**Interactive robot puppy toy**

**Who and why**
- A consumer brand wants a palm-sized desk pet for children from 3 years up, made under contract.
- It should seem alive: its eyes light, it barks, and it wags its rear end and tail when it is patted, clapped at or blown on.
- It is a cheap impulse buy, so cost matters in every piece.
- Volume: 100,000 a year.

**What it must do**
- Wag at least 15° from side to side, at least twice a second, with the tail swinging wider than the rump.
- Let a child turn the head at least 25° each way; it stays where it is put.
- Stand by itself while it wags, and stay up when it is patted.
- Play for 0.4 h without a break, and recharge within 2.5 h.

**Size and mass**
- At most 115 mm long, 80 mm wide and 145 mm high, with the head in any position.
- At most 110 g.

**Handling and safety**
- 70 N push or pull on anything a child can grip, as toy safety rules ask, and 0.34 N m of twist on the head.
- A drop of 0.9 m onto a hard floor.
- Children will hold the rear end while it wags. That must not break or burn out anything.
- Used indoors and dry, on tables and floors.

**Must fit**
- The brand packs its own charging cord: 5 V, USB micro-B plug, 6.9 × 1.8 mm. The puppy stands while it charges.

**The maker**
- A plastic toy moulder with a hand assembly line.
- Tools may have one side slide at most.
- No soldering on the assembly line.

---

## What the brief asks of the structure

Three demands size the puppy.

- **A 70 N pull on a paw.** The paw is about 30 mm below the hip, so the leg's root sees 70 N × 30 mm = 2.1 N m.
- **A held rump.** The motor keeps turning, so something between it and the rump must slip.
- **A big head on a small body.** I estimate 50 g for the head, 27 g for the chest and 19 g for the rump. The centre of mass then lies about 13 mm behind the front feet and 62 mm up. Forward tipping is the risk, so the front feet stay planted and only the rear moves.

## Where it bends and what drives it

| Choice | Taken | Alternative | Why it loses |
|---|---|---|---|
| Moving joint | One upright waist axis | Both hips driven | Two bearings would each have to carry the 2.1 N m |
| Motion | Crank, motor runs one way | Motor reversing between stops | At two swings a second it restarts four times a second at 0.65 A instead of running at 0.25 A, and needs four transistors instead of one |
| Reduction | Worm 24:1, spurs 4:1 | Spurs only | At 4:1 a stage, three stages give 64, so it takes four |
| Tail | Peg in a fixed fork | Second motor | The rump's own swing already supplies the motion |
| Cell | Back of the head | Rump | 7.7 mm is free between belly board and lever; the closed pocket needs 7.7 + 1.1 + 1.2 = 10 mm |

The hind paws stand on rollers whose axles point at the waist axis. The drive could drag plain paws, but the wag would then depend on the tabletop's grip.

## From motor to wag

The motor turns at 14,000 rpm: 14,000 / 96 = 146 rpm at the crank, or 2.4 swings a second. The crank's throw is 1.5 mm and its axis is 9 mm from the waist, so the rump swings asin(1.5 / 9) = 9.6° each way. Play takes about 0.19 mm of the throw, which leaves about 8.4°.

| At the crank | mN m |
|---|---|
| Needed to wag (estimate) | 2 |
| Motor, steady: 0.3 × 96 × ⅓ efficiency | 10 |
| Clutch slips (estimate) | 4.5 to 6.5 |
| Motor, stalled: 1.0 × 96 × ⅓ | 32, or 27 on a part-used cell |

The clutch is a ring of eight sprung face teeth with 35° flanks. It carries over twice the load of wagging and slips about a third below what the motor gives steadily. With a spring of 0.4 mm wire, 9.8 mm long when free, it would slip only at 9 to 13 mN m. That can be more than the motor gives steadily, so a held rump could overheat it. The spring is therefore of 0.35 mm wire and 9.4 mm long, which leaves (0.35 / 0.4)⁴ × (3.8 / 3.85)³ × 2.9 / 3.3 = half the force.

At the ends of the swing a hand on the rump can't turn the crank, so the clutch can't help. The crank's pin is therefore a 40° cone in a V-slot. Forced hard, it lifts the lever's springy tongue, and the slot drops back on it in the next turn. The slot has only 0.05 mm of play, because slack here comes straight off the wag.

The tail's peg hangs 6.7 mm below its journal, in a fork on the gearbox 13 mm behind the waist. That rocks the tail 19° each way before play.

## Holding the rump to the chest

The rump turns on two moulded posts on the gearbox: 4 mm in diameter above, 5 mm below. Pulling a hind paw back puts 70 × (49 − 8) / (49 − 30) ≈ 150 N on the lower post. The sideways twist against the stops raises that to an estimated 280 N. Bending at the root is then 280 × 1.5 / 12.3 = 34 MPa. ABS stands about 40, which is too near for a child's pull, so the gearbox's base, with this post, is of acetal, which stands about 60. The post has a rounded root and is whole there; only its outer 2 mm are cored. A keel and a beam carry its load to the chest screws.

## Legs that mustn't be pulled off

Each leg is two cemented halves, since a solid thigh would sink as it cools. The inner half carries a 7.2 × 10 mm tenon with a flange that hooks behind the torso wall. It bends with 2,100 N mm / 88 mm³ = 24 MPa, of about 40 for ABS; the cemented joint has yet to prove itself at 70 N. It drops into the lower shell, is cemented, and the upper shell shuts it in.

## A head that turns without tearing its wires

Five wires pass through a hollow spigot with a 6 mm bore, wide enough for their plugs. A key on the collar stops the head at 30° each way. At 0.34 N m it sees 0.34 / 0.0076 = 45 N. A rubber ring squeezed by 18 % gives the friction.

The touch foil lies behind the crown. With the head straight, a pat comes down about 3 to 16 mm behind the front feet. At full turn the foil's nearest corner is just over them.

The microphone sits in a silicone boot behind the mouth, away from the motor's hum. The speaker faces slots at the back.

## Pieces

At 100,000 a year one cavity keeps up for every plastic piece: 400 sets a day at 40 s a shot is 4.4 h, or 8.9 h where a toy takes two alike.

| Pieces | Material | Process and what it asks |
|---|---|---|
| Head, chest and rump shells | ABS, 1.5 mm | Injection; parted at the seams, drafted, posts cored |
| Legs, roller cups, gearbox cover | ABS, mostly 1.2 mm | Injection; ABS takes solvent cement |
| Muzzle, jaw, nose, collar, patch, eye frame, holder, cell cover | ABS | Injection; the visible ones are moulded in their own colours |
| Ears; tail | TPE; TPU | Injection; they bend aside in a fall |
| Eye lenses | PC | Injection |
| Gearbox base, worm, crank gear, lever, spigot, rollers | Acetal | Injection |
| Worm wheel, crank, clutch ring | PA6 | Injection; they run against acetal |
| Microphone boot | Silicone | Pressed |
| Clutch spring | Stainless wire | Coiled |
| Two boards | FR4 | Surface mount, with leaded lamps and switch |

Bought: motor, cell, speaker, microphone, lamps, socket, switch, steel pins, rubber ring, copper foil, foam pad and tape, cable tie, screws and plugs.

## Power and wires

The cell holds 3.7 V × 0.15 Ah = 0.56 Wh. At 1.3 W that lasts 0.43 h when new, but only 0.34 h when worn to 80%. The brief doesn't limit its 0.4 h to a new cell, so this shortfall stays open: either cell and pocket grow, or the brand must be asked whether 0.4 h when new is enough. If a new one fails its playing test, they must grow anyway. The slide switch carries only the gate current of a load switch. The charging socket lies at the rump's rear skin, so the plug's body stays outside. Three wires cross the waist close to its axis, where they hardly move. All leads arrive with plugs.

## Order of assembly, and service

1. Close the gearbox, then build the rump round its posts.
2. Lay both into the lower chest shell and cement in the front legs.
3. Thread the plugs through the spigot, close the chest, and cement the breast patch. Its key locks the front of the seam.
4. Build the face, set it on the spigot, plug in, and close the head.

Four screws open the head and reach the main board; two more free the cell and speaker. The cemented patch keeps the chest shut, so the drive isn't repairable.

## Check against the brief

| Target | Verdict |
|---|---|
| 115 × 80 × 145 mm | Met: about 101 × 72 × 129, each at its worst head position |
| 110 g | To be tested: the estimate is 96 g, over my own budget of 85 g |
| Wag 15°, twice a second | Met: about 17° with play, 2.4 a second |
| Tail wider than rump | Met: about 15° each way with play, against 8.4° |
| Head 25° each way | Met: 30°; its holding friction is to be tested |
| Stands, also when patted | To be tested; it tips forward at about 12°. If a pat topples it, the front feet must move forward |
| 0.4 h of play | To be tested: 0.56 Wh / 1.3 W = 0.43 h with a full new cell, so a worn one falls short |
| Recharge in 2.5 h | To be tested: 0.15 Ah / 0.1 A = 1.5 h plus the final taper |
| 70 N | To be tested: the lower waist post sees an estimated 34 MPa of about 60, and the tail's 2.2 mm stalk sees 18 MPa and will stretch |
| 0.34 N m on the head | To be tested |
| 0.9 m drop | To be tested |
| Held rump | To be tested: the clutch slips at 4.5 to 6.5 mN m against the motor's 10 steady, but these are estimates, so the motor's heat needs a test, as does the lever's tongue |
| Eyes, bark; pat, clap and breath | To be tested: lamps, speaker, foil and microphone are drawn, but not how they respond |
| Micro-B plug, standing | Met: the opening is 8 × 2.8 mm for a plug of 6.9 × 1.8, and faces level to the rear about 38 mm up |
| One slide, no line soldering | Slides aren't shown: undercuts must be worked out for each tool, first for the inner leg halves, whose flange hooks both above and below. Soldering is met: boards come soldered and leads with plugs |
| 100,000 a year | Moulding is met with one cavity for each piece; the hand line's time for each toy is to be worked out |
| Cheap | Not costed; pieces, moulds and assembly must be priced before release |

## A cell with little in hand

The cell holds up the puppy's release until a new one has played for 0.4 h and the worn one's shortfall is settled.

design.py (build123d, millimetres) builds the pieces and their assembly, and ends with product, the parts list, where each made piece names the folder of its shop programs. Its other words: bodies: what moves as one, the first standing still; joins: how the copies of a body hold; joints: a tree, each at 0 in the pose drawn; holds_by: the pair that keeps a setting, or hand, or load; stops: copies that meet at the end of a range; loops: pins that close a linkage; couples: gears, screws, belts and cables; followers: pushed along until they touch; cables: drawn only; order: each copy with the way it comes from, and how far; show: about six seconds of the product at work; along: threaded on before the wire is fixed; pushed: stays until it is moved on; yearly: how many are made in a year; spec: the ratings, loads, sizes and flows of such a product; drives: what moves each axis. Part 1 of 3:

FILE: design.py
"""Interactive robot puppy: moulded shells, one motor that swings the rump and wags the tail, lit eyes, sound and touch."""

import math
from functools import cache
from typing import NamedTuple

from build123d import *


class Lobe(NamedTuple):
    """A rounded body about its fullest point. Each pair runs minus, plus; a power of 2 is an ellipse, and 3 is fuller."""

    at: tuple
    x: tuple  # how far it reaches each way
    y: tuple
    z: tuple
    full: tuple = (2, 2)  # power of its section
    ends: tuple = (2, 2)  # power of its profile
    along: str = "z"
    lean: float = 0  # mm back for each mm up
    lift: float = 0  # how far its front end rises


class Seat(NamedTuple):
    """Where a leg's tenon goes into the torso."""

    y: float
    z: float
    depth: float  # of the wall that grips it
    pad: tuple  # width and height of the boss round it
    radius: float  # of that boss's corners


# ---------------------------------------------------------------- mouldings and screws
WALL = 1.5  # head and torso
THIN = 1.2  # legs, gearbox and ribs
DRAFT, SHUT_OFF = 1, 3  # degrees on walls, and where the halves of a mould shut on each other
NOSE_TAPER, PATCH_TAPER = 0.055, 0.014  # of the windows for nose and patch, in parts of their size for each mm
PLAY = 0.2  # across a moulded pivot
LIP, LIP_HEIGHT = 0.7, 0.8  # the step that lines two shells up
SEATED = 0.03  # under a moulding that lies on another
SCREW, SCREW_HEAD = 2, 3.8  # tapping screws
SHORT, LONG = 8, 14  # their lengths
PILOT, CLEAR, BOSS, WELL, WELL_POST = 1.6, 2.2, 4.2, 4.4, 6.6  # holes and posts for them
WELL_FLOOR, FREE_RUN = 1.6, 5  # under a screw's head, and how far a long screw runs free in its post
LEAD_IN = 0.3

# ---------------------------------------------------------------- axes
SEAM = 39  # height of the torso's seam
SHOULDER, HIP = Seat(8, 37.3, 1.7, (11, 15.6), 4.9), Seat(48, 38, 4.2, (13.4, 13.8), 5.7)
LEG_X, PAD_X = 20.3, 17.6
WAIST_Y = 30
NECK_Y, NECK_Z, NECK_LEAN = 9.2, 57, 10
HEAD_TURN, NECK_SWING = 24, 30  # as set, and its range each way
TAIL_Y, TAIL_Z, TAIL_RAKE = 52.5, 47.5, 30

# ---------------------------------------------------------------- head, measured from the collar's seat
HEAD = Lobe((0, 0, 26.5), (31, 31), (27.5, 24), (21.5, 34), (2.5, 2.1), (2.8, 2.15))
MUZZLE = Lobe((0, -17, 19), (21, 21), (18.7, 18), (10, 17.7), (2.1, 1.8), (4, 2), "y")
JAW = Lobe((0, -14, 16), (21.3, 21.3), (22, 18), (9.7, 9), (2.3, 2.3), (2.7, 2), "y")
NOSE = Lobe((0, -31, 30), (10.8, 10.8), (6.7, 6), (7.7, 5.2), (1.7, 2.4), (2.2, 2), "y")
TONGUE = Lobe((0, -19, 12.2), (9.5, 9.5), (11.9, 4), (0.8, 1.3), (2, 2.4), (2.6, 2), "y")
MOUTH_FLOOR = [(-40, 12.7), (-10, 12.3), (-10, 11.3), (-40, 11)]  # y, z
UPPER_LIP = [(0, 17.8), (4, 16.8), (9, 16.1), (16, 16.2), (23, 16.5)]  # x, z
LOWER_LIP = [(0, 13.4), (9, 13.5), (16, 14.3), (23, 16.6)]
JAW_BACK, JAW_BACK_R = -17.6, 110  # its rear edge under the chin
NOSE_OUTLINE = [(0, 35.3), (4.7, 35), (8.4, 33.9), (10.6, 31.7), (9.2, 29.8), (6.4, 27.9), (3.6, 26.4), (0, 25.5)]
NOSTRIL, NOSTRIL_SIZE, NOSTRIL_SLANT, NOSTRIL_DEPTH = (2.9, 25.1), (1.6, 0.85), 25, 0.6
NOSE_CREASE, NOSE_CREASE_TOP = 0.5, 33.3
EYE, EYE_OUT, EYE_UP = (17, -17, 38.5), 41, 21  # centre, and the way it looks
EYE_D, EYE_CROWN, EYE_FLANGE_D, EYE_FLANGE = 19.8, 2.2, 22, 1.1
SOCKET_R = 45  # the dish round each eye
EAR_OUTLINE = [(10, 53), (15, 59), (20.5, 64.8), (25, 69), (29.3, 70.7), (32.8, 68.8), (34.9, 63), (35.9, 55), (35.4, 47.5), (33.3, 40.5), (29, 35), (21, 33), (11, 42)]
EAR_HOLLOW = [(15.5, 51), (18.5, 55.5), (22.5, 60.2), (25.7, 63.3), (28.2, 64.3), (30, 63), (30.7, 59.8), (30.5, 55), (29.6, 50), (28.3, 45), (26, 41), (22, 40), (16, 45)]
EAR_RIM, EAR_WIDEST = 5, 1.5
EAR_SECTION = [(EAR_RIM, 2.9), (3.4, 3.6), (1.6, 3.4), (0, EAR_WIDEST), (0.6, -1.7), (2, -3.5), (3.6, -2.4), (EAR_RIM, 0)]  # in from the outline, y
EAR_ROOT, EAR_ANGLE = (23.3, 50.2), 50
EAR_TAB, EAR_TAB_Y, EAR_FOOT, EAR_FOOT_Y, EAR_FOOT_DEPTH = 14, (0.1, 2.9), 19, (-2.6, 5.6), 5
HEAD_SCREWS = [(-22, 17), (22, 17), (-9, 53), (9, 53)]  # x, z
SNOUT_SCREWS = {"nose": [(0, -24.5, 30)], "muzzle": [(-13, -23, 22), (13, -23, 22)], "jaw": [(-7, -14.6, 10.1), (7, -14.6, 10.1)]}  # their seats
BOARD, BOARD_CORNER, BOARD_Y, BOARD_Z, BOARD_T = (38, 28), 1.5, -3.8, 32, 1  # main board
BOARD_SCREWS = [(0, 23.5), (0, 42.5)]
LED_X, LED_Z, LED_D, LED_FLANGE = 11.5, 37.5, 3, 1
FRAME_Y, GUSSET_D = BOARD_Y - LED_FLANGE, 12  # back of the eye frame, and the gussets of its cups
MIC_Z, MIC_Y, MIC_D, MIC_T, BOOT_D, BOOT_FLOOR = 16.5, -22.5, 6, 2.7, 7.6, 0.8
SPEAKER_Z, SPEAKER_Y, SPEAKER_D, SPEAKER_T, SPEAKER_SCREW_X = 28, 14.5, 20, 4, 14.5
PAD_D, PAD_T, PAD_FITTED = 10, 1, 0.7  # foam in front of the speaker
GRILLE, GRILLE_PITCH = (7, 12, 14, 12, 7), 3  # slots behind the speaker
FOIL_X, FOIL_Y, FOIL_T = 5, (3.5, 15.5), 0.1  # behind the crown, so that a pat comes down between the feet
CELL, CELL_GUARD, TAPE_T = (17, 23, 6.5), (15, 2, 4), 0.5  # pouch, protection circuit and tape
CELL_ROOM, CELL_WALL, CELL_LEADS_X = (17.6, 25.8, 7.7), 1.1, -5  # its pocket, with a tenth of its thickness to swell
SERIES = {"JST SH": (1, 3, 2.9, 4.25), "PicoBlade": (1.25, 3, 3.2, 4.2), "JST PH": (2, 3.9, 4.5, 6)}  # pitch, length beyond the end pins, width, height
SOCKET_X, PLUG_GRIP = 15.5, 1.75
MAIN_SOCKETS = {"cell": ("JST PH", 2, -SOCKET_X, 30), "motor": ("PicoBlade", 2, -SOCKET_X, 22.5), "harness": ("JST SH", 3, -SOCKET_X, 42),
                "speaker": ("JST SH", 4, SOCKET_X, 42), "microphone": ("JST SH", 2, SOCKET_X, 26)}  # series, ways, x, z

# ---------------------------------------------------------------- neck
COLLAR_D, COLLAR_TOP_D, COLLAR_H = 23.6, 20, 4.4
NECK_D, NECK_BORE, NECK_FLANGE_D, NECK_SQUARE, NECK_TOP = 12, 6, 17.6, 8.4, 7
NECK_DECK, NECK_HOLE_D, NECK_CONE = 2, 15.2, NECK_LEAN + 2  # the chest's seat for the collar
NECK_FLOAT, COLLAR_KEY = 0.25, 4  # end play, and the key that stops the neck
TIE_BORE, TIE_W, TIE_Z = 1.9, 2.5, NECK_TOP + 1.7  # a tie on the wires bears on the spigot and takes their pull
RING_BORE, RING_CORD, RING_FITTED, RING_Z = 9.5, 1.5, 1.23, 1.6  # O-ring 9.5 x 1.5, squeezed 18 %: the neck's friction

# ---------------------------------------------------------------- torso
CHEST = Lobe((0, 17, SEAM), (17.5, 17.5), (22, 36), (14.5, 17.5), (2.7, 2.2), (3.3, 2.5), "y", lift=6)
RUMP = Lobe((0, 43, SEAM), (16.3, 16.3), (18.5, 17), (15.8, 15.5), (2.5, 2.15), (2.2, 2.3), "y")
WAIST_BALL = Lobe((0, WAIST_Y, SEAM), (15, 15), (15, 15), (12.2, 15), (2, 2), (2.5, 2.1))
BALL_FRONT = 26.65  # just past the crank's swing this edge meets the chest's posts, and stops a twist by hand
CHEST_RIM = [(28.7, 20), (29.8, SEAM), (27.5, 60)]  # y, z
SEAM_STEP, SEAM_GAP = [(-1.6, 45), (2.6, SEAM)], 0.15  # the seam climbs over the patch, and is open there: the head bears on the shoulders
PATCH = [(0, 46.5), (7, 46), (11.5, 43.8), (13.7, 41), (14.5, 36.5), (13.7, 32), (11.2, 29.4), (6, 28), (0, 27.7)]  # x, z
LUG_W, LUG_BACK, LUG_Z = 12, -1.9, 39.3  # it hangs from the upper shell behind the patch
KEY_W, KEY_Z = 6.4, (42, 43.8)  # the patch's key through that lug
BIB_D, BIB_W, BIB_Z, BIB_DROP = 29, 24, 50, 3  # the sunk panel round the neck
BIB_STEP, BIB_BORDER, BIB_FLARE, NECK_BLEND = 0.25, 1.2, 30, 5  # it sinks in two steps with slanted walls; the neck flows into the chest
VENT, VENT_D = (14.6, 27.3), 1.2
TENON, TENON_R, TENON_WALL, TENON_ROOT = (7.2, 10), 2.5, 2, 0.4
TENON_EAR, TENON_FLANGE = 1.5, 1.6  # it hooks behind the shells, above and below
CHEST_RIBS = [(8.2, 30.75), (13.6, 32)]  # y and top; they tie the shoulders together, and the first carries the gearbox's nose
CHEST_SCREWS = [(-12.7, 21.1), (12.7, 21.1)]
RUMP_SCREWS, BELLY_SCREWS = [(-8, 37.5), (8, 37.5)], [(-7.3, 51.5), (7.3, 51.5)]  # before and behind the hips
SPIGOT_D, SPIGOT_H, SPIGOT_PLAY = 3.8, 0.7, (0.1, 0.3)  # they set the waist lever on its posts, one closely
HATCH_X, HATCH_Y, HATCH_Z = 5, (42.5, 48.5), 26.2  # the hollow in the belly for the switch
BELLY_BOARD, BELLY_Z = [(11.2, 40.9), (11.2, 53.6), (3.9, 58.2)], 35.3  # the left half of its outline, and its underside
USB_Y, SWITCH_Y, SWITCH_TRAVEL, LAMP, LAMP_D = 58.9, sum(HATCH_Y) / 2, 2, (-3.9, 51.1), 1.2
BELLY_SOCKET = ("JST SH", 3, -8.5, 45.3)  # series, ways, x, y
WIRE_LANE, WIRE_EYE = -4.25, (-13.2, 16.5)  # the harness passes the waist between pivot and fin, and the seam in an eye on the gearbox

# ---------------------------------------------------------------- legs, measured from their seam
FRONT_LEG = (
    Lobe((0, 6.5, 33.3), (5, 7.8), (6.7, 6.7), (11.8, 12.5), (2.2, 2.2), (2.2, 2.1), lean=0.19),
    Lobe((0, 1.8, 14), (7.4, 7.4), (7.3, 7.3), (6, 13.5), lean=0.19),
    Lobe((0, -0.4, 7.6), (10.3, 10.3), (10, 10.3), (5.4, 10.5), ends=(3.4, 2), lean=0.15),
)
HIND_LEG = (
    Lobe((0, 48.4, 35.5), (5.5, 6.7), (6.5, 6.5), (11, 11.4), (2.2, 2.2), (2.7, 2.7)),
    Lobe((0, 49.2, 15), (7, 7), (7.4, 7.4), (6, 14.5), lean=0.21),
    Lobe((0, 46, 8), (9.8, 9.8), (9.7, 10.2), (5, 10.4), ends=(3.4, 2), lean=0.18),
)
NUB = Lobe((0, -0.4, 3.4), (6.8, 6.8), (6.8, 6.8), (3.4, 3), ends=(2.2, 2))
THIGH_FLAT = 2.6
THIGH_PLATE_Z = 28.5  # above it the inner half is solid, and carries the tenon
LEG_PIN_Z, LEG_PIN = (11.5, 31), 1.6  # they line the halves up for cementing
ROLLER_Y, ROLLER_D, ROLLER_W = 46, 7, 3.2
AXLE_D, AXLE_L = 1.5, 10
ROLLER_GATE, DIMPLE = 1.9, 0.35  # the gate's mark is sunk in the roller's side
CUP_D, CUP_BOTTOM = 10.8, 1.4
CUP_FLANGE_D, CUP_FLATS, CUP_FLANGE_Z = 14, 12.6, (4.6, 5.8)
ROLLER_ANGLE = math.degrees(math.atan2(ROLLER_Y - WAIST_Y, LEG_X))  # each axle points at the waist

# ---------------------------------------------------------------- tail
TAIL_STALK = 2.2
TAIL_SWELL = [(TAIL_STALK, 9.3), (3.8, 11), (4.4, 14), (4.3, 18), (3.8, 22), (2.8, 26.2)]  # diameter, length from the hub
TAIL_HUB, TAIL_JOURNAL, TAIL_COLLAR, TAIL_PEG_Y, TAIL_PEG, TAIL_BALL = 4.4, 3, 5.4, 43, 6.7, 2.9
SADDLE_X, SADDLE_Y, TAIL_SLOT, TAIL_SLOT_Y = 2.9, (44.9, 49.4), (7.8, 6.3), 54.8
SADDLE_Z = TAIL_Z + 0.8  # the lever's saddle reaches over the soft journal's middle, which snaps into it

# ---------------------------------------------------------------- drive: worm 1 to 24, spurs 10 to 40, crank and slotted lever
MODULE, BACKLASH = 0.4, 0.1
PINION_FORM, GEAR_FORM = (0.3, 0.9, 1.55), (-0.2, 1.25, 1.35)  # shift, addendum, dedendum: the contact ratio is 1.27 with all play taken up
WHEEL_TEETH, PINION_TEETH, GEAR_TEETH = 24, 10, 40
WORM_PITCH_D, WORM_L, WORM_ROOM = 4, 6.6, 5.6
THROW, REACH, CRANK_HUB, CRANK_DISC = 1.5, 9, 6.2, 8.4
CRANK_PIN, CRANK_PIN_H, CRANK_CONE = 2.9, 1.1, 40  # a cone: forced at dead centre, it lifts the lever's tongue and leaves the slot unharmed
SLOT_PLAY = 0.05  # the V-slot lies close on that cone; where it comes out tight, the tongue gives
DRIVE_Z = 38  # the motor's axis and the gearbox's seam
CRANK_AT = (0, WAIST_Y - REACH)
WHEEL_AT = (8, CRANK_AT[1] - 6)
MOTOR_Y = WHEEL_AT[1] - (MODULE * WHEEL_TEETH + WORM_PITCH_D) / 2
MOTOR_X, MOTOR_D, MOTOR_FLATS, MOTOR_L, SHAFT_D, SHAFT_L = 2.5, 12, 10, 15, 1, 8
WHEEL_W, GEAR_Z, GEAR_W = 3, 43.2, 2.2
CLUTCH_TEETH, CLUTCH_H, CLUTCH_RAMP, CLUTCH_R = 8, 0.45, 35, (2.4, 3.6)
ROOF_Z = 47.3  # inside of the gearbox's cover
WHEEL_PIN, CRANK_SHAFT = (1.5, 14), (2, 14)  # steel pins
KNURL, PIN_PLAY, HUB_PLAY = 0.08, 0.1, 0.12  # what a knurl adds to a shaft, and the play of the gears' bearings
SPRING_D, SPRING_WIRE, SPRING_COILS, SPRING_FREE, SPRING_FITTED = 4.2, 0.35, 5, 9.4, 6.5  # soft enough for the clutch to slip below the motor's steady torque
SEAT_D, SEAT_T, JOURNAL_D, JOURNAL_FLOOR = 5.4, 2, 3.6, 1
PIVOT_D, COLUMN_D, COLUMN_Z, PIVOT_L, KEEL_W = 4, 7, 31.8, 3, 3.6
LOWER_PIVOT_D, PIVOT_ROOT_R, COLUMN_FLOOR = 5, 0.3, 2.2  # the lower post takes the pull on a hind leg, so it is of acetal and stands under the column's wall
PIVOT_CORE_D, PIVOT_CORE_L = 1.5, 2  # it is cored from its tip, and whole at its root
PIVOT_SOCKET_D, BRACE_X = 7.6, 2.4  # its socket in the rump, and the two ribs behind that
GEARBOX_SCREWS = [(-9.5, 16.4), (5.9, 2.4)]
DOWELS, DOWEL_D = [(-8.4, 28.7), (10.3, 2.9)], 2
FLANGE_T, LUG_T = 1.6, 3.1  # the gearbox's flange, and its lugs between the chest's posts
FORK_Y, FORK_H = (39.7, 44.9), 4.2
LEVER_T, LEVER_W, LEVER_DECK, LEVER_STEP_Y, LEVER_STEP_T, LEVER_WINDOW = 1.5, 9, 44, 34, 3, (7.8, 3.8)

GEARBOX_TOP = ROOF_Z + THIN
SEAT_Z = GEAR_Z - SPRING_FITTED - SEAT_T
WHEEL_PIN_Z = ROOF_Z + 0.2 - WHEEL_PIN[1]
CRANK_SHAFT_Z = GEARBOX_TOP - 0.9 - CRANK_SHAFT[1]
WAIST_SWING = math.degrees(math.asin(THROW / REACH))
TAIL_SWING = math.degrees(math.asin((TAIL_PEG_Y - WAIST_Y) * math.tan(math.radians(WAIST_SWING)) / TAIL_PEG))
LEAD = math.pi * MODULE
WORM_BORE_L = MOTOR_X + SHAFT_L - WHEEL_AT[0] + WORM_L / 2
UP, DOWN, FORWARD, BACK, LEFT, RIGHT = (0, 0, 1), (0, 0, -1), (0, -1, 0), (0, 1, 0), (1, 0, 0), (-1, 0, 0)
ON_BASE = (Align.CENTER, Align.CENTER, Align.MIN)
FAR = 100

NECK = Pos(0, NECK_Y, NECK_Z) * Rot(NECK_LEAN, 0, 0)
EYE_WAY = (Rot(0, 0, EYE_OUT) * Rot(-EYE_UP, 0, 0) * Pos(FORWARD)).position
EYE_PLANES = [Plane(origin=(s * EYE[0], *EYE[1:]), z_dir=(s * EYE_WAY.X, EYE_WAY.Y, EYE_WAY.Z)) for s in (1, -1)]
SOCKET_RISE = math.sqrt(SOCKET_R**2 - (EYE_D / 2) ** 2)
LENS_BACK = -(WALL + 0.1 + EYE_FLANGE)


# ================================================================ shapes that several pieces use
def reach(turn, power):
    return (abs(math.cos(turn)) ** power + abs(math.sin(turn)) ** power) ** (-1 / power)


def loop(points):
    return Wire([Edge.make_spline([Vector(p) for p in points], periodic=True, parameters=list(range(len(points) + 1)))])


@cache
def lobe(form, inset=0.0, rings=12, spokes=32):
    """The lobe as one smooth loft, or the one that lies an inset under its skin."""
    x, y, z = ([r - inset for r in pair] for pair in (form.x, form.y, form.z))
    long, high = (z, y) if form.along == "z" else (y, z)
    sections = []
    for k in range(-rings, rings + 1):
        turn = k / rings * math.radians(88)
        rise, size = (reach(turn, form.ends[k > 0]) * f(turn) for f in (math.sin, math.cos))
        points = []
        for j in range(spokes):
            about = math.tau * (j / spokes + 1 / 8)
            c, s = math.cos(about), math.sin(about)
            r = size * reach(about, form.full[s > 0])
            u, v, w = r * c * x[c > 0], r * s * high[s > 0], rise * long[k > 0]
            points.append(Vector(form.at) + Vector((u, v + form.lean * w, w) if form.along == "z" else (u, w, v + form.lift * max(-rise, 0) ** 3)))
        sections.append(loop(points))
    return Solid.make_loft(sections)


def block(x=(-FAR, FAR), y=(-FAR, FAR), z=(-FAR, FAR)):
    return Solid.make_box(*(abs(b - a) for a, b in (x, y, z)), Plane(origin=(min(x), min(y), min(z))))


def both(half):
    return (-half, half)


def post(at, way, d, length, draft=DRAFT):
    """A round post or hole that starts with the diameter d and widens by its draft."""
    plane = Plane(origin=at, z_dir=way)
    return Solid.make_cone(d / 2, d / 2 + length * math.tan(math.radians(draft)), length, plane) if draft else Solid.make_cylinder(d / 2, length, plane)


def bore(at, way, d, length, lead=LEAD_IN):
    """A straight hole with a lead-in at its mouth."""
    return turned([(0, 0), (d / 2 + lead, 0), (d / 2, lead), (d / 2, length), (0, length)], Plane(origin=at, z_dir=way))


def screw_post(tip, way, free=0):
    """A tube from its tip to the skin, cored all the way so that it leaves no sink."""
    with BuildPart() as tube:
        add(post(tip, way, BOSS - 0.3, 25, 0.6))
        add(post(Vector(tip) + Vector(way) * free, way, PILOT + 0.05, 25, -0.55), mode=Mode.SUBTRACT)
        if free:
            add(post(tip, way, CLEAR + 0.1, free, -0.6), mode=Mode.SUBTRACT)
    return tube.part


def rib(x, y, z, draft=DRAFT):
    """An upright rib or pocket that has its size at z[0] and widens toward z[1]."""
    grow = abs(z[1] - z[0]) * math.tan(math.radians(draft))
    (x0, x1), (y0, y1) = sorted(x), sorted(y)
    return Solid.make_loft([Wire.make_polygon([(x0 - g, y0 - g, h), (x1 + g, y0 - g, h), (x1 + g, y1 + g, h), (x0 - g, y1 + g, h)]) for h, g in zip(z, (0, grow))], ruled=True)


def turned(profile, at=Plane.XY):
    """A body of revolution from its corners, as radius and height."""
    return at * Solid.revolve(Face(Wire.make_polygon([(r, 0, z) for r, z in profile])), 360, Axis.Z)


def across(profile):
    """A side view, as y and z, drawn out through the whole width."""
    return Solid.extrude(Face(Wire.make_polygon([(-FAR, y, z) for y, z in profile])), (2 * FAR, 0, 0))


def window(half, y, taper, gap=0.0):
    """An opening that is alike left and right, has its size at y and narrows to the back."""
    middle, width = (half[0][1] + half[-1][1]) / 2, max(x for x, _ in half)
    outline = half + [(-x, z) for x, z in half[-2:0:-1]]
    sizes = {y + depth: 1 - taper * depth - gap / width for depth in (-12, 9)}
    return Solid.make_loft([loop([(x * size, at, middle + (z - middle) * size) for x, z in outline]) for at, size in sizes.items()], ruled=True)


def sector(d, angle, z):
    """A slice of a disc, centred on the back."""
    return Rot(0, 0, 90 - angle / 2) * Solid.make_cylinder(d / 2, z[1] - z[0], Plane.XY.offset(z[0]), angle)


def mirrored(part):
    with BuildPart() as other:
        add(part.mirror(Plane.YZ))
    return other.part


# ================================================================ head
def sockets(inset=0.0):
    return [plane * Pos(0, 0, SOCKET_RISE) * Rot(90, 0, 0) * Solid.make_sphere(SOCKET_R + inset) for plane in EYE_PLANES]


def chin_pad():
    """The flat round the neck, which rests on the collar."""
    return turned([(0, COLLAR_H), (3, COLLAR_H), (COLLAR_TOP_D / 2 - 0.5, COLLAR_H + 0.15), (COLLAR_TOP_D / 2 + 0.5, NECK_TOP - 0.15), (3, NECK_TOP), (0, NECK_TOP)], Rot(0, 0, 20))


def neck_square(size, z):
    return Rot(0, 0, 45) * block(both(size / 2), both(size / 2), z)


def throat(drop=0.0):
    """The quarter of the seam round the neck, which has no lip."""
    return Pos(0, 0, HEAD.at[2] + 2.5 - drop) * Rot(0, 45, 0) * block(x=(0, FAR), z=(-FAR, 0))


def ear_place():
    return Pos(EAR_ROOT[0], 0, EAR_ROOT[1]) * Rot(0, EAR_ANGLE, 0)


def ear_notches():
    """They pinch the soft roots, so that the ears stay in the rear shell while the head is shut."""
    notch = ear_place() * block(both(EAR_TAB / 2 - 0.04), (-SEATED, EAR_TAB_Y[1] + 0.1), (-4, 2))
    return [notch, notch.mirror(Plane.YZ)]


@cache
def make_face_shell():
    with BuildPart() as room:
        add(lobe(HEAD, WALL))
        add(sockets(WALL), mode=Mode.SUBTRACT)
        add(chin_pad(), mode=Mode.SUBTRACT)
        add([screw_post((x, LIP_HEIGHT, z), FORWARD, FREE_RUN) for x, z in HEAD_SCREWS], mode=Mode.SUBTRACT)
        add([screw_post((x, FRAME_Y - THIN, z), FORWARD, FREE_RUN) for x, z in BOARD_SCREWS], mode=Mode.SUBTRACT)
        add([post(seat, FORWARD, WELL_POST - 0.4 if name == "jaw" else WELL + 0.4, 9) for name, seats in SNOUT_SCREWS.items() for seat in seats], mode=Mode.SUBTRACT)
        ring, mouth = BOOT_D / 2 - 0.05, BOOT_FLOOR + MIC_T  # the microphone's pocket
        add(turned([(ring - 1.1, -6), (ring + 1.3, -6), (ring + 1.1, mouth), (ring + 0.2, mouth), (ring, mouth - 0.4), (ring, 0), (ring - 1, 0)], Plane(origin=(0, MIC_Y, MIC_Z), z_dir=BACK)), mode=Mode.SUBTRACT)
    with BuildPart() as lip:
        add(lobe(HEAD, WALL - LIP))
        add(block(y=(-1, LIP_HEIGHT)), mode=Mode.INTERSECT)
        add(throat(), mode=Mode.SUBTRACT)
        add([notch.moved(Pos(0, -1.5, 0)) for notch in ear_notches()], mode=Mode.SUBTRACT)
    with BuildPart() as shell:
        add([lobe(HEAD), chin_pad()])
        add(sockets(), mode=Mode.SUBTRACT)
        split(bisect_by=Plane.XZ, keep=Keep.TOP)
        add(lip.part)
        add(room.part, mode=Mode.SUBTRACT)
        add([plane * post((0, 0, -3), UP, EYE_D, 4, 0) for plane in EYE_PLANES], mode=Mode.SUBTRACT)
        add(neck_square(NECK_SQUARE + 0.05, (0, NECK_TOP + 1)), mode=Mode.SUBTRACT)
        add([post(seat, FORWARD, CLEAR, 8, 0) for seats in SNOUT_SCREWS.values() for seat in seats], mode=Mode.SUBTRACT)
        add([post((x, y - WALL, z), FORWARD, BOSS - 0.1, 8) for x, y, z in SNOUT_SCREWS["jaw"]], mode=Mode.SUBTRACT)  # sockets for the jaw's posts
        add([post(seat, BACK, SCREW_HEAD + 0.2, 10) for seat in SNOUT_SCREWS["jaw"]], mode=Mode.SUBTRACT)
        add(post((0, MIC_Y, MIC_Z - 1), FORWARD, PILOT, 6, 0), mode=Mode.SUBTRACT)  # the microphone listens through the mouth
    return shell.part


@cache
def make_rear_head_shell():
    with BuildPart() as room:
        add(lobe(HEAD, WALL))
        add(chin_pad(), mode=Mode.SUBTRACT)
        add([post((x, 0, z), BACK, WELL_POST, 25) for x, z in HEAD_SCREWS], mode=Mode.SUBTRACT)
        add([post((x, SPEAKER_Y - PAD_FITTED, SPEAKER_Z), BACK, BOSS, 10) for x in both(SPEAKER_SCREW_X)], mode=Mode.SUBTRACT)
        ring = SPEAKER_D / 2 + 0.1  # the speaker's seat
        add(turned([(ring - 1.2, 10), (ring + 1.3, 10), (ring + 1.1, 2), (ring + 0.1, 2), (ring, SPEAKER_T), (ring - 1.1, SPEAKER_T)], Plane(origin=(0, SPEAKER_Y, SPEAKER_Z), z_dir=BACK)), mode=Mode.SUBTRACT)
    with BuildPart() as rebate:
        add(lobe(HEAD, WALL - LIP - 0.1))
        add(block(y=(-1, LIP_HEIGHT + 0.1)), mode=Mode.INTERSECT)
        add(throat(0.3), mode=Mode.SUBTRACT)
        add(lobe(HEAD, WALL + 0.3), mode=Mode.SUBTRACT)
    with BuildPart() as shell:
        add([lobe(HEAD), chin_pad()])
        split(bisect_by=Plane.XZ, keep=Keep.BOTTOM)
        add(room.part, mode=Mode.SUBTRACT)
        add(rebate.part, mode=Mode.SUBTRACT)
        add(ear_notches(), mode=Mode.SUBTRACT)
        add(neck_square(NECK_SQUARE + 0.05, (0, NECK_TOP + 1)), mode=Mode.SUBTRACT)
        add([post((x, WELL_FLOOR + 1, z), BACK, WELL, 25, 0.7) for x, z in HEAD_SCREWS], mode=Mode.SUBTRACT)
        add([post((x, 0, z), BACK, CLEAR, 4, 0) for x, z in HEAD_SCREWS], mode=Mode.SUBTRACT)
        add([bore((x, 0, z), BACK, BOSS - 0.33, LIP_HEIGHT) for x, z in HEAD_SCREWS], mode=Mode.SUBTRACT)  # they grip the face's posts until the screws are in
        add([post((x, SPEAKER_Y - PAD_FITTED, SPEAKER_Z), BACK, PILOT, SHORT - 2, 0) for x in both(SPEAKER_SCREW_X)], mode=Mode.SUBTRACT)
        with BuildSketch(Plane(origin=(0, SPEAKER_Y + SPEAKER_T, SPEAKER_Z), x_dir=LEFT, z_dir=BACK)):
            for k, length in enumerate(GRILLE):
                with Locations(((k - len(GRILLE) // 2) * GRILLE_PITCH, 0)):
                    SlotOverall(length, THIN, rotation=90)
        extrude(amount=10, mode=Mode.SUBTRACT)
    return shell.part


def crown_outline(y, gap):
    """The head's outline at its seam, drawn a gap larger."""
    turns = [math.tau * (k / 32 - 1 / 4) for k in range(32)]
    return loop([((HEAD.x[1] + gap) * math.cos(t) * reach(t, HEAD.ends[1]), y, HEAD.at[2] + (HEAD.z[1] + gap) * math.sin(t) * reach(t, HEAD.ends[1])) for t in turns])


@cache
def make_left_ear():
    """Soft, so that it folds aside in a fall or under a hand."""
    section = Edge.make_spline([Vector(p) for p in EAR_SECTION])
    rings = [section @ (k / 22) for k in range(23)]
    front, back = EAR_FOOT_Y
    with BuildPart() as foot:  # it hooks under both shells
        with BuildSketch(Plane(ear_place() * Plane.XZ.offset(-EAR_WIDEST).location)):
            Rectangle(EAR_FOOT, EAR_FOOT_DEPTH, align=(Align.CENTER, Align.MAX))
        extrude(amount=back - EAR_WIDEST, both=True, taper=2 * DRAFT)
        add(Solid.make_loft([crown_outline(y, -WALL - gap) for y, gap in ((front - 0.1, 0.35), (EAR_WIDEST, 0.2), (back + 0.1, 1.1))], ruled=True), mode=Mode.INTERSECT)
    with BuildPart() as ear:
        add(Solid.make_loft([loop([(a + (c - a) * r.X / EAR_RIM, r.Y, b + (d - b) * r.X / EAR_RIM) for (a, b), (c, d) in zip(EAR_OUTLINE, EAR_HOLLOW)]) for r in rings]))
        add(Solid.make_loft([crown_outline(EAR_WIDEST - 7, 0.15), crown_outline(EAR_WIDEST, 0.05), crown_outline(EAR_WIDEST + 7, 0.15)], ruled=True), mode=Mode.SUBTRACT)
        add(ear_place() * block(both(EAR_TAB / 2), EAR_TAB_Y, (1 - EAR_FOOT_DEPTH, 0.6)))  # the root, trapped between the head's shells
        add(foot.part)
    return ear.part


def make_right_ear():
    return mirrored(make_left_ear())


def beyond_lip(lip, z):
    """All that lies above or below a lip line, as far as the height z; the mouth opens to the front by its draft."""
    side = math.copysign(1, z - lip[0][1])
    with BuildPart() as region:
        with BuildSketch(Plane.XZ.offset(25)):
            with BuildLine():
                Spline(*lip)
                Polyline(lip[-1], (lip[-1][0], z), (0, z))
                mirror(about=Plane.YZ)
            make_face()
        extrude(amount=17, dir=(0, -1, side * math.tan(math.radians(DRAFT))), both=True)
    return region.part


def snout_shell(form, lip, z, seats, deck):
    """Muzzle or jaw: a shell that lies on the face, closed toward the mouth by a deck, with posts for its screws."""
    with BuildPart() as room:
        add(lobe(form, WALL))
        add(deck, mode=Mode.SUBTRACT)
        add([screw_post(seat, FORWARD) for seat in seats], mode=Mode.SUBTRACT)
    with BuildPart() as shell:
        add(lobe(form))
        add(room.part, mode=Mode.SUBTRACT)
        add(beyond_lip(lip, z), mode=Mode.INTERSECT)
        add(lobe(HEAD, -SEATED), mode=Mode.SUBTRACT)
    return shell.part


def nostrils(gap=0.0):
    with BuildPart() as pair:
        with BuildSketch(Plane.XZ.offset(20)):
            for side in both(1):
                with Locations((side * NOSTRIL[0], NOSTRIL[1])):
                    Ellipse(*(r + gap for r in NOSTRIL_SIZE), rotation=side * NOSTRIL_SLANT)
        extrude(amount=30)
    return pair.part


def nose_window(gap=0.0):
    """The muzzle's opening for the nose; it leaves a floor in each nostril."""
    with BuildPart() as opening:
        add(window(NOSE_OUTLINE, NOSE.at[1], NOSE_TAPER, gap))
        add(nostrils(gap), mode=Mode.SUBTRACT)
    return opening.part


@cache
def make_muzzle():
    palate = block().cut(beyond_lip([(x, z + THIN) for x, z in UPPER_LIP], 45))
    with BuildPart() as muzzle:
        add(snout_shell(MUZZLE, UPPER_LIP, 45, SNOUT_SCREWS["muzzle"], palate))
        add(nose_window(), mode=Mode.SUBTRACT)
        add(nostrils(0.05).cut(lobe(MUZZLE, NOSTRIL_DEPTH)), mode=Mode.SUBTRACT)
    return muzzle.part


@cache
def make_jaw():
    with BuildPart() as jaw:
        add(snout_shell(JAW, LOWER_LIP, 0, SNOUT_SCREWS["jaw"], across(MOUTH_FLOOR)))
        add(lobe(TONGUE).cut(lobe(HEAD, -2 * SEATED), block(y=(TONGUE.at[1], FAR))))
        add(post((0, JAW_BACK - JAW_BACK_R, 0), UP, 2 * JAW_BACK_R, 20, 0), mode=Mode.INTERSECT)
        for x, y, z in SNOUT_SCREWS["jaw"]:  # its posts reach into the face
            add(post((x, y - WALL, z), FORWARD, BOSS - 0.5, 9, 0.6).cut(post((x, y, z), FORWARD, PILOT + 0.06, SHORT + 3, -0.55)))
    return jaw.part


@cache
def make_nose():
    seat = SNOUT_SCREWS["nose"][0]
    with BuildPart() as bed:
        add([lobe(MUZZLE, THIN), lobe(NOSE, 2)])
        add(post(seat, FORWARD, BOSS - 0.2, 14), mode=Mode.SUBTRACT)
    with BuildPart() as crease:
        add(block(both(NOSE_CREASE / 2), (-FAR, NOSE.at[1]), (NOSTRIL[1], NOSE_CREASE_TOP)))
        add(lobe(NOSE, NOSE_CREASE / 2), mode=Mode.SUBTRACT)
    with BuildPart() as nose:
        add(lobe(NOSE))
        add(nose_window(0.08), mode=Mode.INTERSECT)
        add(bed.part, mode=Mode.SUBTRACT)
        add(lobe(HEAD, -SEATED), mode=Mode.SUBTRACT)
        add(crease.part, mode=Mode.SUBTRACT)
        add(post(seat, FORWARD, PILOT, SHORT + 2, 0), mode=Mode.SUBTRACT)
    return nose.part


@cache
def make_eye_lens():
    r, flange = EYE_D / 2 - 0.1, EYE_FLANGE_D / 2
    with BuildPart() as lens:
        with BuildSketch(Plane.XZ):
            with BuildLine():
                TangentArc((0, EYE_CROWN), (r, 0.2), tangent=(1, 0))
                Polyline((r, 0.2), (r, -WALL - 0.05), (flange, -WALL + 0.2), (flange, LENS_BACK), (r - 1, LENS_BACK), (r - 1.3, EYE_CROWN - 2.9))
                TangentArc((0, EYE_CROWN - 1.4), (r - 1.3, EYE_CROWN - 2.9), tangent=(1, 0))
                Line((0, EYE_CROWN - 1.4), (0, EYE_CROWN))
            make_face()
        revolve(axis=Axis.Z)
    return lens.part


def eye_cup(mouth_d, back_d, back_y, sink=0.0):
    """A cone from the back of the left lens to its lamp."""
    mouth = Plane(origin=EYE_PLANES[0].from_local_coords((0, 0, LENS_BACK + sink)), x_dir=Vector(UP).cross(EYE_WAY), z_dir=EYE_WAY)
    return Solid.make_loft([Wire.make_circle(mouth_d / 2, mouth), Wire.make_circle(back_d / 2, Plane(origin=(LED_X, back_y, LED_Z), x_dir=LEFT, z_dir=FORWARD))], ruled=True)


@cache
def make_eye_frame():
    """Two reflector cups that hold the lenses in, on a web in front of the main board."""
    (_, low), (_, high) = BOARD_SCREWS
    with BuildPart() as frame:
        with BuildSketch(Plane.XZ.offset(-FRAME_Y)):
            with Locations((0, (low + high) / 2)):
                SlotCenterToCenter(high - low, 9, rotation=90)
            with Locations((0, LED_Z)):
                Rectangle(2 * LED_X - 5, 3)
        extrude(amount=THIN)
        add([post((x, BOARD_Y, z), FORWARD, WELL_POST - 0.2, LED_FLANGE + THIN + 1, 0) for x, z in BOARD_SCREWS])
        add([post((x, FRAME_Y - THIN, z), FORWARD, BOSS - 0.1, 1, 8) for x, z in BOARD_SCREWS], mode=Mode.SUBTRACT)
        add([post((x, BOARD_Y, z), FORWARD, CLEAR, 4, 0) for x, z in BOARD_SCREWS], mode=Mode.SUBTRACT)
        cup, hollow = eye_cup(EYE_FLANGE_D, 8.2, FRAME_Y), eye_cup(EYE_FLANGE_D - 2.6, 5.2, FRAME_Y - 1.4, 0.05)
        gusset = eye_cup(EYE_FLANGE_D + 0.2, GUSSET_D, FRAME_Y - 0.3, -0.1) & Pos(0, 0, LED_Z) * Rot(90, 0, 0) * rib((0, LED_X), both(1.4), (0, 25), 0.6)
        add([cup, cup.mirror(Plane.YZ), gusset, gusset.mirror(Plane.YZ)])
        add([hollow, hollow.mirror(Plane.YZ)], mode=Mode.SUBTRACT)
        add([post((x, BOARD_Y, LED_Z), FORWARD, LED_D + 0.2, 3, 0) for x in both(LED_X)], mode=Mode.SUBTRACT)
    return frame.part


def make_speaker_holder():
    """A plate that presses the speaker into the rear shell, through a foam pad, and shuts the cell's pocket."""
    with BuildPart() as holder:
        with BuildSketch():
            SlotCenterToCenter(2 * SPEAKER_SCREW_X, 5.4)
            RectangleRounded(CELL_ROOM[0] + 2 * CELL_WALL, CELL_ROOM[1] + 2 * CELL_WALL, 1.5)
            with GridLocations(2 * SPEAKER_SCREW_X, 0, 2, 1):
                Circle(CLEAR / 2, mode=Mode.SUBTRACT)
        extrude(amount=THIN)
    return holder.part


def lead_notch():
    return rib((CELL_LEADS_X - 1.3, CELL_LEADS_X + 1.3), (0, CELL_ROOM[1]), (CELL_ROOM[2] - 2.6, -1), SHUT_OFF)


def make_cell_cover():
    """Walls the pouch in on the speaker holder, away from solder, screws and openings."""
    width, length, depth = CELL_ROOM
    with BuildPart() as cover:
        with BuildSketch(Plane.XY.offset(depth + CELL_WALL)):
            RectangleRounded(width + 2 * CELL_WALL, length + 2 * CELL_WALL, 1.5)
        extrude(amount=-depth - CELL_WALL, taper=-DRAFT)
        with BuildSketch():
            SlotCenterToCenter(2 * SPEAKER_SCREW_X, 5.4)
            with GridLocations(2 * SPEAKER_SCREW_X, 0, 2, 1):
                Circle(CLEAR / 2, mode=Mode.SUBTRACT)
        extrude(amount=WALL)
        with BuildSketch(Plane.XY.offset(depth)):
            RectangleRounded(width, length, 0.5)
        extrude(amount=-depth, taper=-DRAFT, mode=Mode.SUBTRACT)
        add(lead_notch(), mode=Mode.SUBTRACT)
    return cover.part


def make_microphone_boot():
    """Keeps the motor's hum from the microphone."""
    with BuildPart() as boot:
        Cylinder(BOOT_D / 2, BOOT_FLOOR + MIC_T, align=ON_BASE)
        chamfer(boot.edges().sort_by(Axis.Z)[0], 0.2)
        with Locations((0, 0, BOOT_FLOOR + MIC_T)):
            CounterBoreHole(1.5, MIC_D / 2 / 1.06, MIC_T)
    return boot.part


def make_main_board():
    """Its parts look to the back of the head."""
    with BuildPart() as board:
        with BuildSketch():
            RectangleRounded(*BOARD, BOARD_CORNER)
            with Locations(*[(-x, z - BOARD_Z) for x, z in BOARD_SCREWS]):
                Circle(CLEAR / 2, mode=Mode.SUBTRACT)
        extrude(amount=BOARD_T)
    return board.part


# ================================================================ neck
def neck_hole(d, z):
    """A cone on the neck's axis that is open enough to leave an upright mould."""
    return post((0, 0, z[0]), UP, d + 2 * z[0] * math.tan(math.radians(NECK_CONE)), z[1] - z[0], NECK_CONE)


@cache
def make_collar():
    r, bore, hole = COLLAR_D / 2, (NECK_D + PLAY) / 2, NECK_HOLE_D / 2 - 0.05
    foot = hole - NECK_DECK * math.tan(math.radians(NECK_CONE))
    with BuildPart() as collar:
        with BuildSketch(Plane.XZ):
            with BuildLine():
                ThreePointArc((r, 0), (r - 0.4, COLLAR_H / 2), (COLLAR_TOP_D / 2, COLLAR_H))
                Polyline((COLLAR_TOP_D / 2, COLLAR_H), (bore + 0.05, COLLAR_H), (bore, 0), (bore, 0.4 - NECK_DECK), (bore + 0.2, -NECK_DECK), (foot, -NECK_DECK), (hole, 0),
                         (hole + 0.1, COLLAR_H - 1.4), (r - 2.3, COLLAR_H - 1.4), (r - 1.4, 0), (r, 0))
            make_face()
        revolve(axis=Axis.Z)
        add(rib(both(COLLAR_KEY / 2), (bore + 0.3, NECK_FLANGE_D / 2), (-NECK_DECK - NECK_FLOAT - WALL, COLLAR_H - 1), 0.6))  # keys it to the chest, and stops the spigot
    return collar.part


@cache
def make_neck_spigot():
    """Keyed in the head, it turns in the collar and carries the wires."""
    r, bore, under, groove = NECK_D / 2, NECK_BORE / 2, -NECK_DECK - NECK_FLOAT, (NECK_D + PLAY) / 2 - RING_FITTED
    apex = (COLLAR_KEY / 2 + 0.02) / math.sin(math.radians(NECK_SWING))
    with BuildPart() as spigot:
        with BuildSketch(Plane.XZ):
            Polygon((bore + 0.2, under - WALL), (NECK_FLANGE_D / 2, under - WALL), (NECK_FLANGE_D / 2, under), (r, under), (r, RING_Z - 1), (groove, RING_Z - 1), (groove, RING_Z + 1), (r, RING_Z + 1),
                    (r, COLLAR_H), (bore + 0.8, COLLAR_H), (bore + 0.8, NECK_TOP), (r, NECK_TOP), (r, NECK_TOP + 1.2), (r - 0.5, NECK_TOP + 1.7), (bore, NECK_TOP + 1.7), align=None)
        revolve(axis=Axis.Z)
        with BuildSketch(Plane.XY.offset(COLLAR_H)):
            Rectangle(NECK_SQUARE, NECK_SQUARE, rotation=45)
            Circle(bore + 0.5, mode=Mode.SUBTRACT)
        extrude(amount=NECK_TOP - COLLAR_H)
        notch = Pos(0, -apex) * sector(2 * NECK_FLANGE_D, 2 * NECK_SWING, (under - 2, under + 1))  # the collar's key swings in it
        add(notch.cut(post((0, 0, under - 2), UP, NECK_D, 3, 0)), mode=Mode.SUBTRACT)
    return spigot.part


# ================================================================ torso
def oblong(seat, size, radius, x):
    """A rounded oblong about a leg's seat, between two widths x; its sides lean in from the seam, for draft."""
    heights = (seat.z - size[1] / 2, SEAM, seat.z + size[1] / 2)
    with BuildPart() as bar:
        with BuildSketch(Plane.YZ.offset(x[0])) as outline:
            Polygon(*[(seat.y + s * (size[0] / 2 - abs(z - SEAM) * math.tan(math.radians(DRAFT))), z) for s in (1, -1) for z in heights[::s]], align=None)
            fillet([corner for corner in outline.vertices() if abs(corner.Y - SEAM) > 1], radius)
        extrude(amount=x[1] - x[0])
    return bar.part


def between_flanks(x):
    """All between two faces that are x from the middle at the seam, and lean in from it."""
    lean = 10 * math.tan(math.radians(0.6))
    return Solid.extrude(Face(Wire.make_polygon([(s * (x - lean * abs(k)), 0, SEAM + s * k * 10) for s in both(1) for k in (-1, 0, 1)])), (0, FAR, 0))


def leg_pads(seat, inset=0.0):
    """The bosses for a pair of legs."""
    with BuildPart() as pads:
        add(oblong(seat, [size - 2 * inset for size in seat.pad], seat.radius - inset, both(LEG_X)))
        add(between_flanks(PAD_X - inset), mode=Mode.INTERSECT)
    return pads.part


def tenon(seat, gap=0.0):
    """A left leg's tenon, flared at its root; or, with a gap, its notch in the shells."""
    size, root = [size + 2 * gap for size in TENON], LEG_X - THIGH_FLAT
    with BuildPart() as bar:
        add(oblong(seat, size, TENON_R + gap, (PAD_X - seat.depth - 0.5, root - TENON_ROOT)))
        extrude(bar.faces().sort_by(Axis.X)[-1], amount=TENON_ROOT, taper=-45)
    return bar.part


def flange_rooms(seat):
    with BuildPart() as rooms:
        add(oblong(seat, (TENON[0] + 0.4, TENON[1] + 2 * TENON_EAR + PLAY), TENON_R + 0.1, both(PAD_X)))
        add(between_flanks(PAD_X - seat.depth), mode=Mode.INTERSECT)
    return rooms.part


def tenon_notches(seat):
    notch = tenon(seat, 0.04)
    return [notch, notch.mirror(Plane.YZ)]

def seam_lip(form, y, play=0.0):
    """The lower shell's lip along the stretch y of the seam, or with play the upper shell's rebate for it."""
    with BuildPart() as step:
        add(lobe(form, WALL - LIP - play))
        add(block(y=(y[0] - play, y[1] + play), z=(SEAM - 1, SEAM + LIP_HEIGHT + play)), mode=Mode.INTERSECT)
        if play:
            add(lobe(form, WALL + 0.3), mode=Mode.SUBTRACT)
    return step.part


def under_chest_seam(gap=0.0):
    (top_y, top), (foot_y, _) = SEAM_STEP
    return across([(-FAR, -FAR), (FAR, -FAR), (FAR, SEAM), (foot_y - gap, SEAM), (top_y - gap / 3, top - gap), (-FAR, top - gap)])


def behind_rim():
    return across([*CHEST_RIM, (FAR, CHEST_RIM[-1][1]), (FAR, CHEST_RIM[0][1])])


def patch_window(gap=0.0):
    return window(PATCH, 0, PATCH_TAPER, gap)


def neck_mound(d, z):
    """A cone down into the chest, that has the diameter d at the collar's seat and ends z above it."""
    return NECK * post((0, 0, z), DOWN, d - 2 * z * math.tan(math.radians(NECK_CONE)), 9 + z, NECK_CONE)


@cache
def chest_skin(inset=0.0):
    with BuildPart() as skin:
        add(lobe(CHEST, inset))
        add(neck_mound(COLLAR_D + 1.2 - 2 * inset, COLLAR_H))
        fillet(skin.edges(Select.NEW), NECK_BLEND + inset)
    return skin.part


def bib(step):
    """One step of the sunk panel round the neck and down the breast."""
    border = step * BIB_BORDER
    with BuildPart() as panel:
        with BuildSketch(Plane.XZ) as tongue:
            with Locations((0, BIB_Z + border)):
                Trapezoid(BIB_W - border, 6, 125, align=(Align.CENTER, Align.MIN))
            fillet(tongue.vertices().group_by(Axis.Y)[0], 1)
        extrude(amount=7, taper=-BIB_FLARE)
        add(NECK * post((0, 0, border - BIB_DROP), UP, BIB_D - border, BIB_DROP + 1 - border, 45))
        add(chest_skin((step + 1) * BIB_STEP), mode=Mode.SUBTRACT)
    return panel.part


def chest_lug():
    return rib(both(LUG_W / 2), (-8, LUG_BACK), (LUG_Z, NECK_Z), 0.6)


def patch_key(gap=0.0):
    return block(both(KEY_W / 2 + 2 * gap), (CHEST.at[1] - CHEST.y[0] + 1, LUG_BACK + 0.4), (KEY_Z[0] - gap, KEY_Z[1] + 2 * gap))


CHEST_LIP, RUMP_LIP = (15, 23), (55.2, 57.4)


@cache
def make_upper_chest_shell():
    with BuildPart() as room:
        add([lobe(CHEST, WALL), flange_rooms(SHOULDER), neck_mound(COLLAR_D - 3.4, -NECK_DECK)])
        add(NECK * post((0, 0, -NECK_DECK), UP, COLLAR_D + 2, 8, 45), mode=Mode.SUBTRACT)
        add([screw_post((x, y, DRIVE_Z + LUG_T), UP) for x, y in CHEST_SCREWS], mode=Mode.SUBTRACT)
        add(rib((NECK_FLANGE_D / 2 + 1, 13), (MOTOR_Y - 0.5, MOTOR_Y + 0.5), (DRIVE_Z + WORM_ROOM / 2 + THIN + 0.05, NECK_Z), 0.6), mode=Mode.SUBTRACT)  # holds the gearbox's nose down
        add(chest_lug(), mode=Mode.SUBTRACT)
    with BuildPart() as shell:
        add(chest_skin())
        for step in range(2):
            add(bib(step), mode=Mode.SUBTRACT)
        add(leg_pads(SHOULDER))
        add(NECK * post((0, 0, 0), UP, COLLAR_D + 5, 5, 45), mode=Mode.SUBTRACT)
        add([under_chest_seam().cut(chest_lug() & lobe(CHEST, WALL + 0.1)), behind_rim()], mode=Mode.SUBTRACT)
        add(room.part, mode=Mode.SUBTRACT)
        add(patch_key(0.05), mode=Mode.SUBTRACT)
        add(seam_lip(CHEST, CHEST_LIP, 0.1), mode=Mode.SUBTRACT)
        add(tenon_notches(SHOULDER), mode=Mode.SUBTRACT)
        add(NECK * neck_hole(NECK_HOLE_D, (-NECK_DECK - 0.5, 0.5)), mode=Mode.SUBTRACT)
        add(rib(both(COLLAR_KEY / 2 + 0.08), (NECK_Y, NECK_Y + NECK_FLANGE_D / 2 + 0.6), (NECK_Z - 3, NECK_Z + 3)), mode=Mode.SUBTRACT)
    return shell.part


CHEST_SCREW_Z = DRIVE_Z - LUG_T - WELL_FLOOR
RUMP_SCREW_Z = LEVER_DECK - SPIGOT_H - THIN
BELLY_SCREW_Z = BELLY_Z - WELL_FLOOR


@cache
def make_lower_chest_shell():
    with BuildPart() as room:
        add([lobe(CHEST, WALL), flange_rooms(SHOULDER)])
        add([post((x, y, DRIVE_Z - LUG_T), DOWN, WELL_POST - 0.3, 14) for x, y in CHEST_SCREWS], mode=Mode.SUBTRACT)
        add([rib(both(13.5), (y - 0.55, y + 0.55), (top, 20)) for y, top in CHEST_RIBS], mode=Mode.SUBTRACT)
    with BuildPart() as shell:
        add([lobe(CHEST), leg_pads(SHOULDER)])
        add(under_chest_seam(SEAM_GAP), mode=Mode.INTERSECT)
        add(seam_lip(CHEST, CHEST_LIP))
        add(behind_rim(), mode=Mode.SUBTRACT)
        add(room.part, mode=Mode.SUBTRACT)
        add(patch_window() & block(y=(-FAR, SHOULDER.y - 2)), mode=Mode.SUBTRACT)
        add(tenon_notches(SHOULDER), mode=Mode.SUBTRACT)
        add([post((x, y, CHEST_SCREW_Z), DOWN, WELL - 0.2, 14) for x, y in CHEST_SCREWS], mode=Mode.SUBTRACT)
        add([post((x, y, CHEST_SCREW_Z), UP, CLEAR, 3, 0) for x, y in CHEST_SCREWS], mode=Mode.SUBTRACT)
        add(post((*VENT, SEAM - 2), DOWN, VENT_D, 12, 0), mode=Mode.SUBTRACT)
    return shell.part


@cache
def make_chest_patch():
    """Cemented in the lower shell, it keys the upper shell's lug and so holds the front of the seam shut."""
    with BuildPart() as patch:
        add(lobe(CHEST))
        add(patch_window(0.1), mode=Mode.INTERSECT)
        add(under_chest_seam(SEAM_GAP), mode=Mode.INTERSECT)
        add(lobe(CHEST, WALL), mode=Mode.SUBTRACT)
        add(patch_key())
        chamfer(patch.edges().filter_by(GeomType.LINE).filter_by_position(Axis.Y, LUG_BACK + 0.3, LUG_BACK + 0.5).filter_by_position(Axis.X, *both(KEY_W)), LEAD_IN)
    return patch.part


def rump_skin(inset=0.0):
    with BuildPart() as skin:
        add([lobe(RUMP, inset), lobe(WAIST_BALL, min(inset, THIN))])
    return skin.part


def before_ball():
    return across([(BALL_FRONT + 0.3, SEAM - 17), (BALL_FRONT, SEAM), (BALL_FRONT + 0.3, SEAM + 17), (0, SEAM + 17), (0, SEAM - 17)])


def tail_journal(d, y):
    return post((0, y[0], TAIL_Z), BACK, d, y[1] - y[0], 0)


def rump_room():
    with BuildPart() as room:
        add(rump_skin(WALL))
        add(block(y=(HIP.y - 6, HIP.y + 6), z=(SEAM - 9, SEAM + 9)).cut(between_flanks(PAD_X - HIP.depth)), mode=Mode.SUBTRACT)  # a thicker wall round each tenon
        add(flange_rooms(HIP))
    return room.part


@cache
def make_upper_rump_shell():
    with BuildPart() as room:
        add(rump_room())
        add([post((x, y, LEVER_DECK + LEVER_T), UP, BOSS, 12) for x, y in RUMP_SCREWS], mode=Mode.SUBTRACT)
        add([screw_post((x, y, BELLY_Z + BOARD_T), UP) for x, y in BELLY_SCREWS], mode=Mode.SUBTRACT)
        saddle = rib(both(SADDLE_X), SADDLE_Y, (SADDLE_Z, TAIL_Z + 10))  # the cap of the tail's bearing, cored out
        add(saddle.cut(rib(both(SADDLE_X - THIN), (SADDLE_Y[0] + THIN, SADDLE_Y[1] - THIN), (TAIL_Z + 10, TAIL_Z), 0.6)), mode=Mode.SUBTRACT)
    with BuildPart() as shell:
        add([rump_skin(), leg_pads(HIP)])
        add([block(z=(0, SEAM)).cut(*[post((x, y, BELLY_Z + BOARD_T), UP, BOSS + 0.5, 5, 0) for x, y in BELLY_SCREWS]), before_ball()], mode=Mode.SUBTRACT)
        add(room.part, mode=Mode.SUBTRACT)
        add(seam_lip(RUMP, RUMP_LIP, 0.1), mode=Mode.SUBTRACT)
        add(tenon_notches(HIP), mode=Mode.SUBTRACT)
        add(tail_journal(TAIL_JOURNAL + PLAY, (TAIL_PEG_Y, TAIL_Y - 2)), mode=Mode.SUBTRACT)
        add([post((x, y, LEVER_DECK), UP, PILOT, SHORT - 1, 0) for x, y in RUMP_SCREWS], mode=Mode.SUBTRACT)
        add(post((*LAMP, SEAM + 2), UP, LAMP_D, 10, 0), mode=Mode.SUBTRACT)  # the charge lamp shines through it
        for z, grow in ((SEAM + 3, 0.3), (SEAM + 16, 0)):
            with BuildSketch(Plane.XY.offset(z)):
                with Locations((0, TAIL_SLOT_Y)):
                    RectangleRounded(TAIL_SLOT[0] + grow, TAIL_SLOT[1] + grow, 2.4)
        loft(mode=Mode.SUBTRACT)
    return shell.part


def usb_notch():
    """8 wide, for the micro-USB plug; its body stays outside the skin, whatever its size, and the cord leaves level."""
    return rib(both(4), (USB_Y - 1, USB_Y + 1.5), (BELLY_Z + BOARD_T - 0.15, SEAM + 1), SHUT_OFF)


@cache
def make_lower_rump_shell():
    (_, front), _, (tip, back) = BELLY_BOARD
    pivot = (0, WAIST_Y, COLUMN_Z - SEATED)
    socket = post(pivot, DOWN, PIVOT_SOCKET_D, 8)
    with BuildPart() as room:
        add(rump_room())
        add([post((x, y, LEVER_DECK), DOWN, WELL_POST - 0.3, 24, 0.7) for x, y in RUMP_SCREWS], mode=Mode.SUBTRACT)
        add([post((x, y, BELLY_Z), DOWN, WELL_POST - 0.3, 14, 0.7) for x, y in BELLY_SCREWS], mode=Mode.SUBTRACT)
        add(socket, mode=Mode.SUBTRACT)
        add([rib((x - 0.5, x + 0.5), (WAIST_Y, HATCH_Y[0]), (COLUMN_Z - 0.5, 20)) for x in both(BRACE_X)], mode=Mode.SUBTRACT)  # they brace the pivot's socket
        add(rib(both(RUMP_SCREWS[1][0]), (RUMP_SCREWS[1][1] - 0.5, RUMP_SCREWS[1][1] + 0.5), (COLUMN_Z - 0.5, 20)), mode=Mode.SUBTRACT)
        add(rib(both(HATCH_X + THIN), (HATCH_Y[0] - THIN, HATCH_Y[1] + THIN), (HATCH_Z + THIN, 20), 2), mode=Mode.SUBTRACT)
        add([rib((x - 0.5, x + 0.5), (front - 0.8, front + 1.4), (BELLY_Z, 20)) for x, _ in RUMP_SCREWS], mode=Mode.SUBTRACT)  # ledges for the belly board
        add(rib((WIRE_LANE - 1.75, WIRE_LANE - 0.75), (WAIST_Y - 2, WAIST_Y + 1), (DRIVE_Z - FLANGE_T - 0.5, 20), 0.6), mode=Mode.SUBTRACT)  # the harness's fin
    with BuildPart() as posts:
        add([post((x, y, LEVER_DECK), DOWN, WELL_POST - 0.3, LEVER_DECK - SEAM + 1, 0.7) for x, y in RUMP_SCREWS])
    with BuildPart() as shell:
        add([rump_skin(), leg_pads(HIP)])
        add([block(z=(SEAM, FAR)), before_ball().cut(socket)], mode=Mode.SUBTRACT)
        add(seam_lip(RUMP, RUMP_LIP))
        add(room.part, mode=Mode.SUBTRACT)
        add(posts.part)
        add(tenon_notches(HIP), mode=Mode.SUBTRACT)
        add(rib(both(HATCH_X), HATCH_Y, (HATCH_Z, 20), 2), mode=Mode.SUBTRACT)
        add([rib(both(tip + 0.9), (back - 3, back + 0.1), (BELLY_Z, SEAM + 1)), usb_notch()], mode=Mode.SUBTRACT)
        for screws, z in ((RUMP_SCREWS, RUMP_SCREW_Z), (BELLY_SCREWS, BELLY_SCREW_Z)):
            add([post((x, y, z), DOWN, WELL - 0.2, 24, 0.7) for x, y in screws], mode=Mode.SUBTRACT)
            add([post((x, y, z), UP, CLEAR, 3, 0) for x, y in screws], mode=Mode.SUBTRACT)
        add([bore((x, y, LEVER_DECK), DOWN, SPIGOT_D + play, SPIGOT_H, 0.2) for (x, y), play in zip(RUMP_SCREWS, SPIGOT_PLAY)], mode=Mode.SUBTRACT)
        add(bore(pivot, DOWN, LOWER_PIVOT_D + PLAY, PIVOT_L + 0.2, 0.2), mode=Mode.SUBTRACT)
        with BuildSketch(Plane.XY.offset(HATCH_Z - 1)):  # for the switch's knob
            with Locations((0, SWITCH_Y)):
                RectangleRounded(2.8 + SWITCH_TRAVEL, 2.6, 0.2)
        extrude(amount=THIN + 1.5, mode=Mode.SUBTRACT)
    return shell.part


def make_belly_board():
    """It lies level between the rump's shells, with the switch under it and the USB socket at its rear."""
    with BuildPart() as board:
        with BuildSketch():
            Polygon(*BELLY_BOARD, *[(-x, y) for x, y in BELLY_BOARD[::-1]], align=None)
            with Locations(*BELLY_SCREWS):
                Circle(CLEAR / 2, mode=Mode.SUBTRACT)
        extrude(amount=BOARD_T)
    return board.part
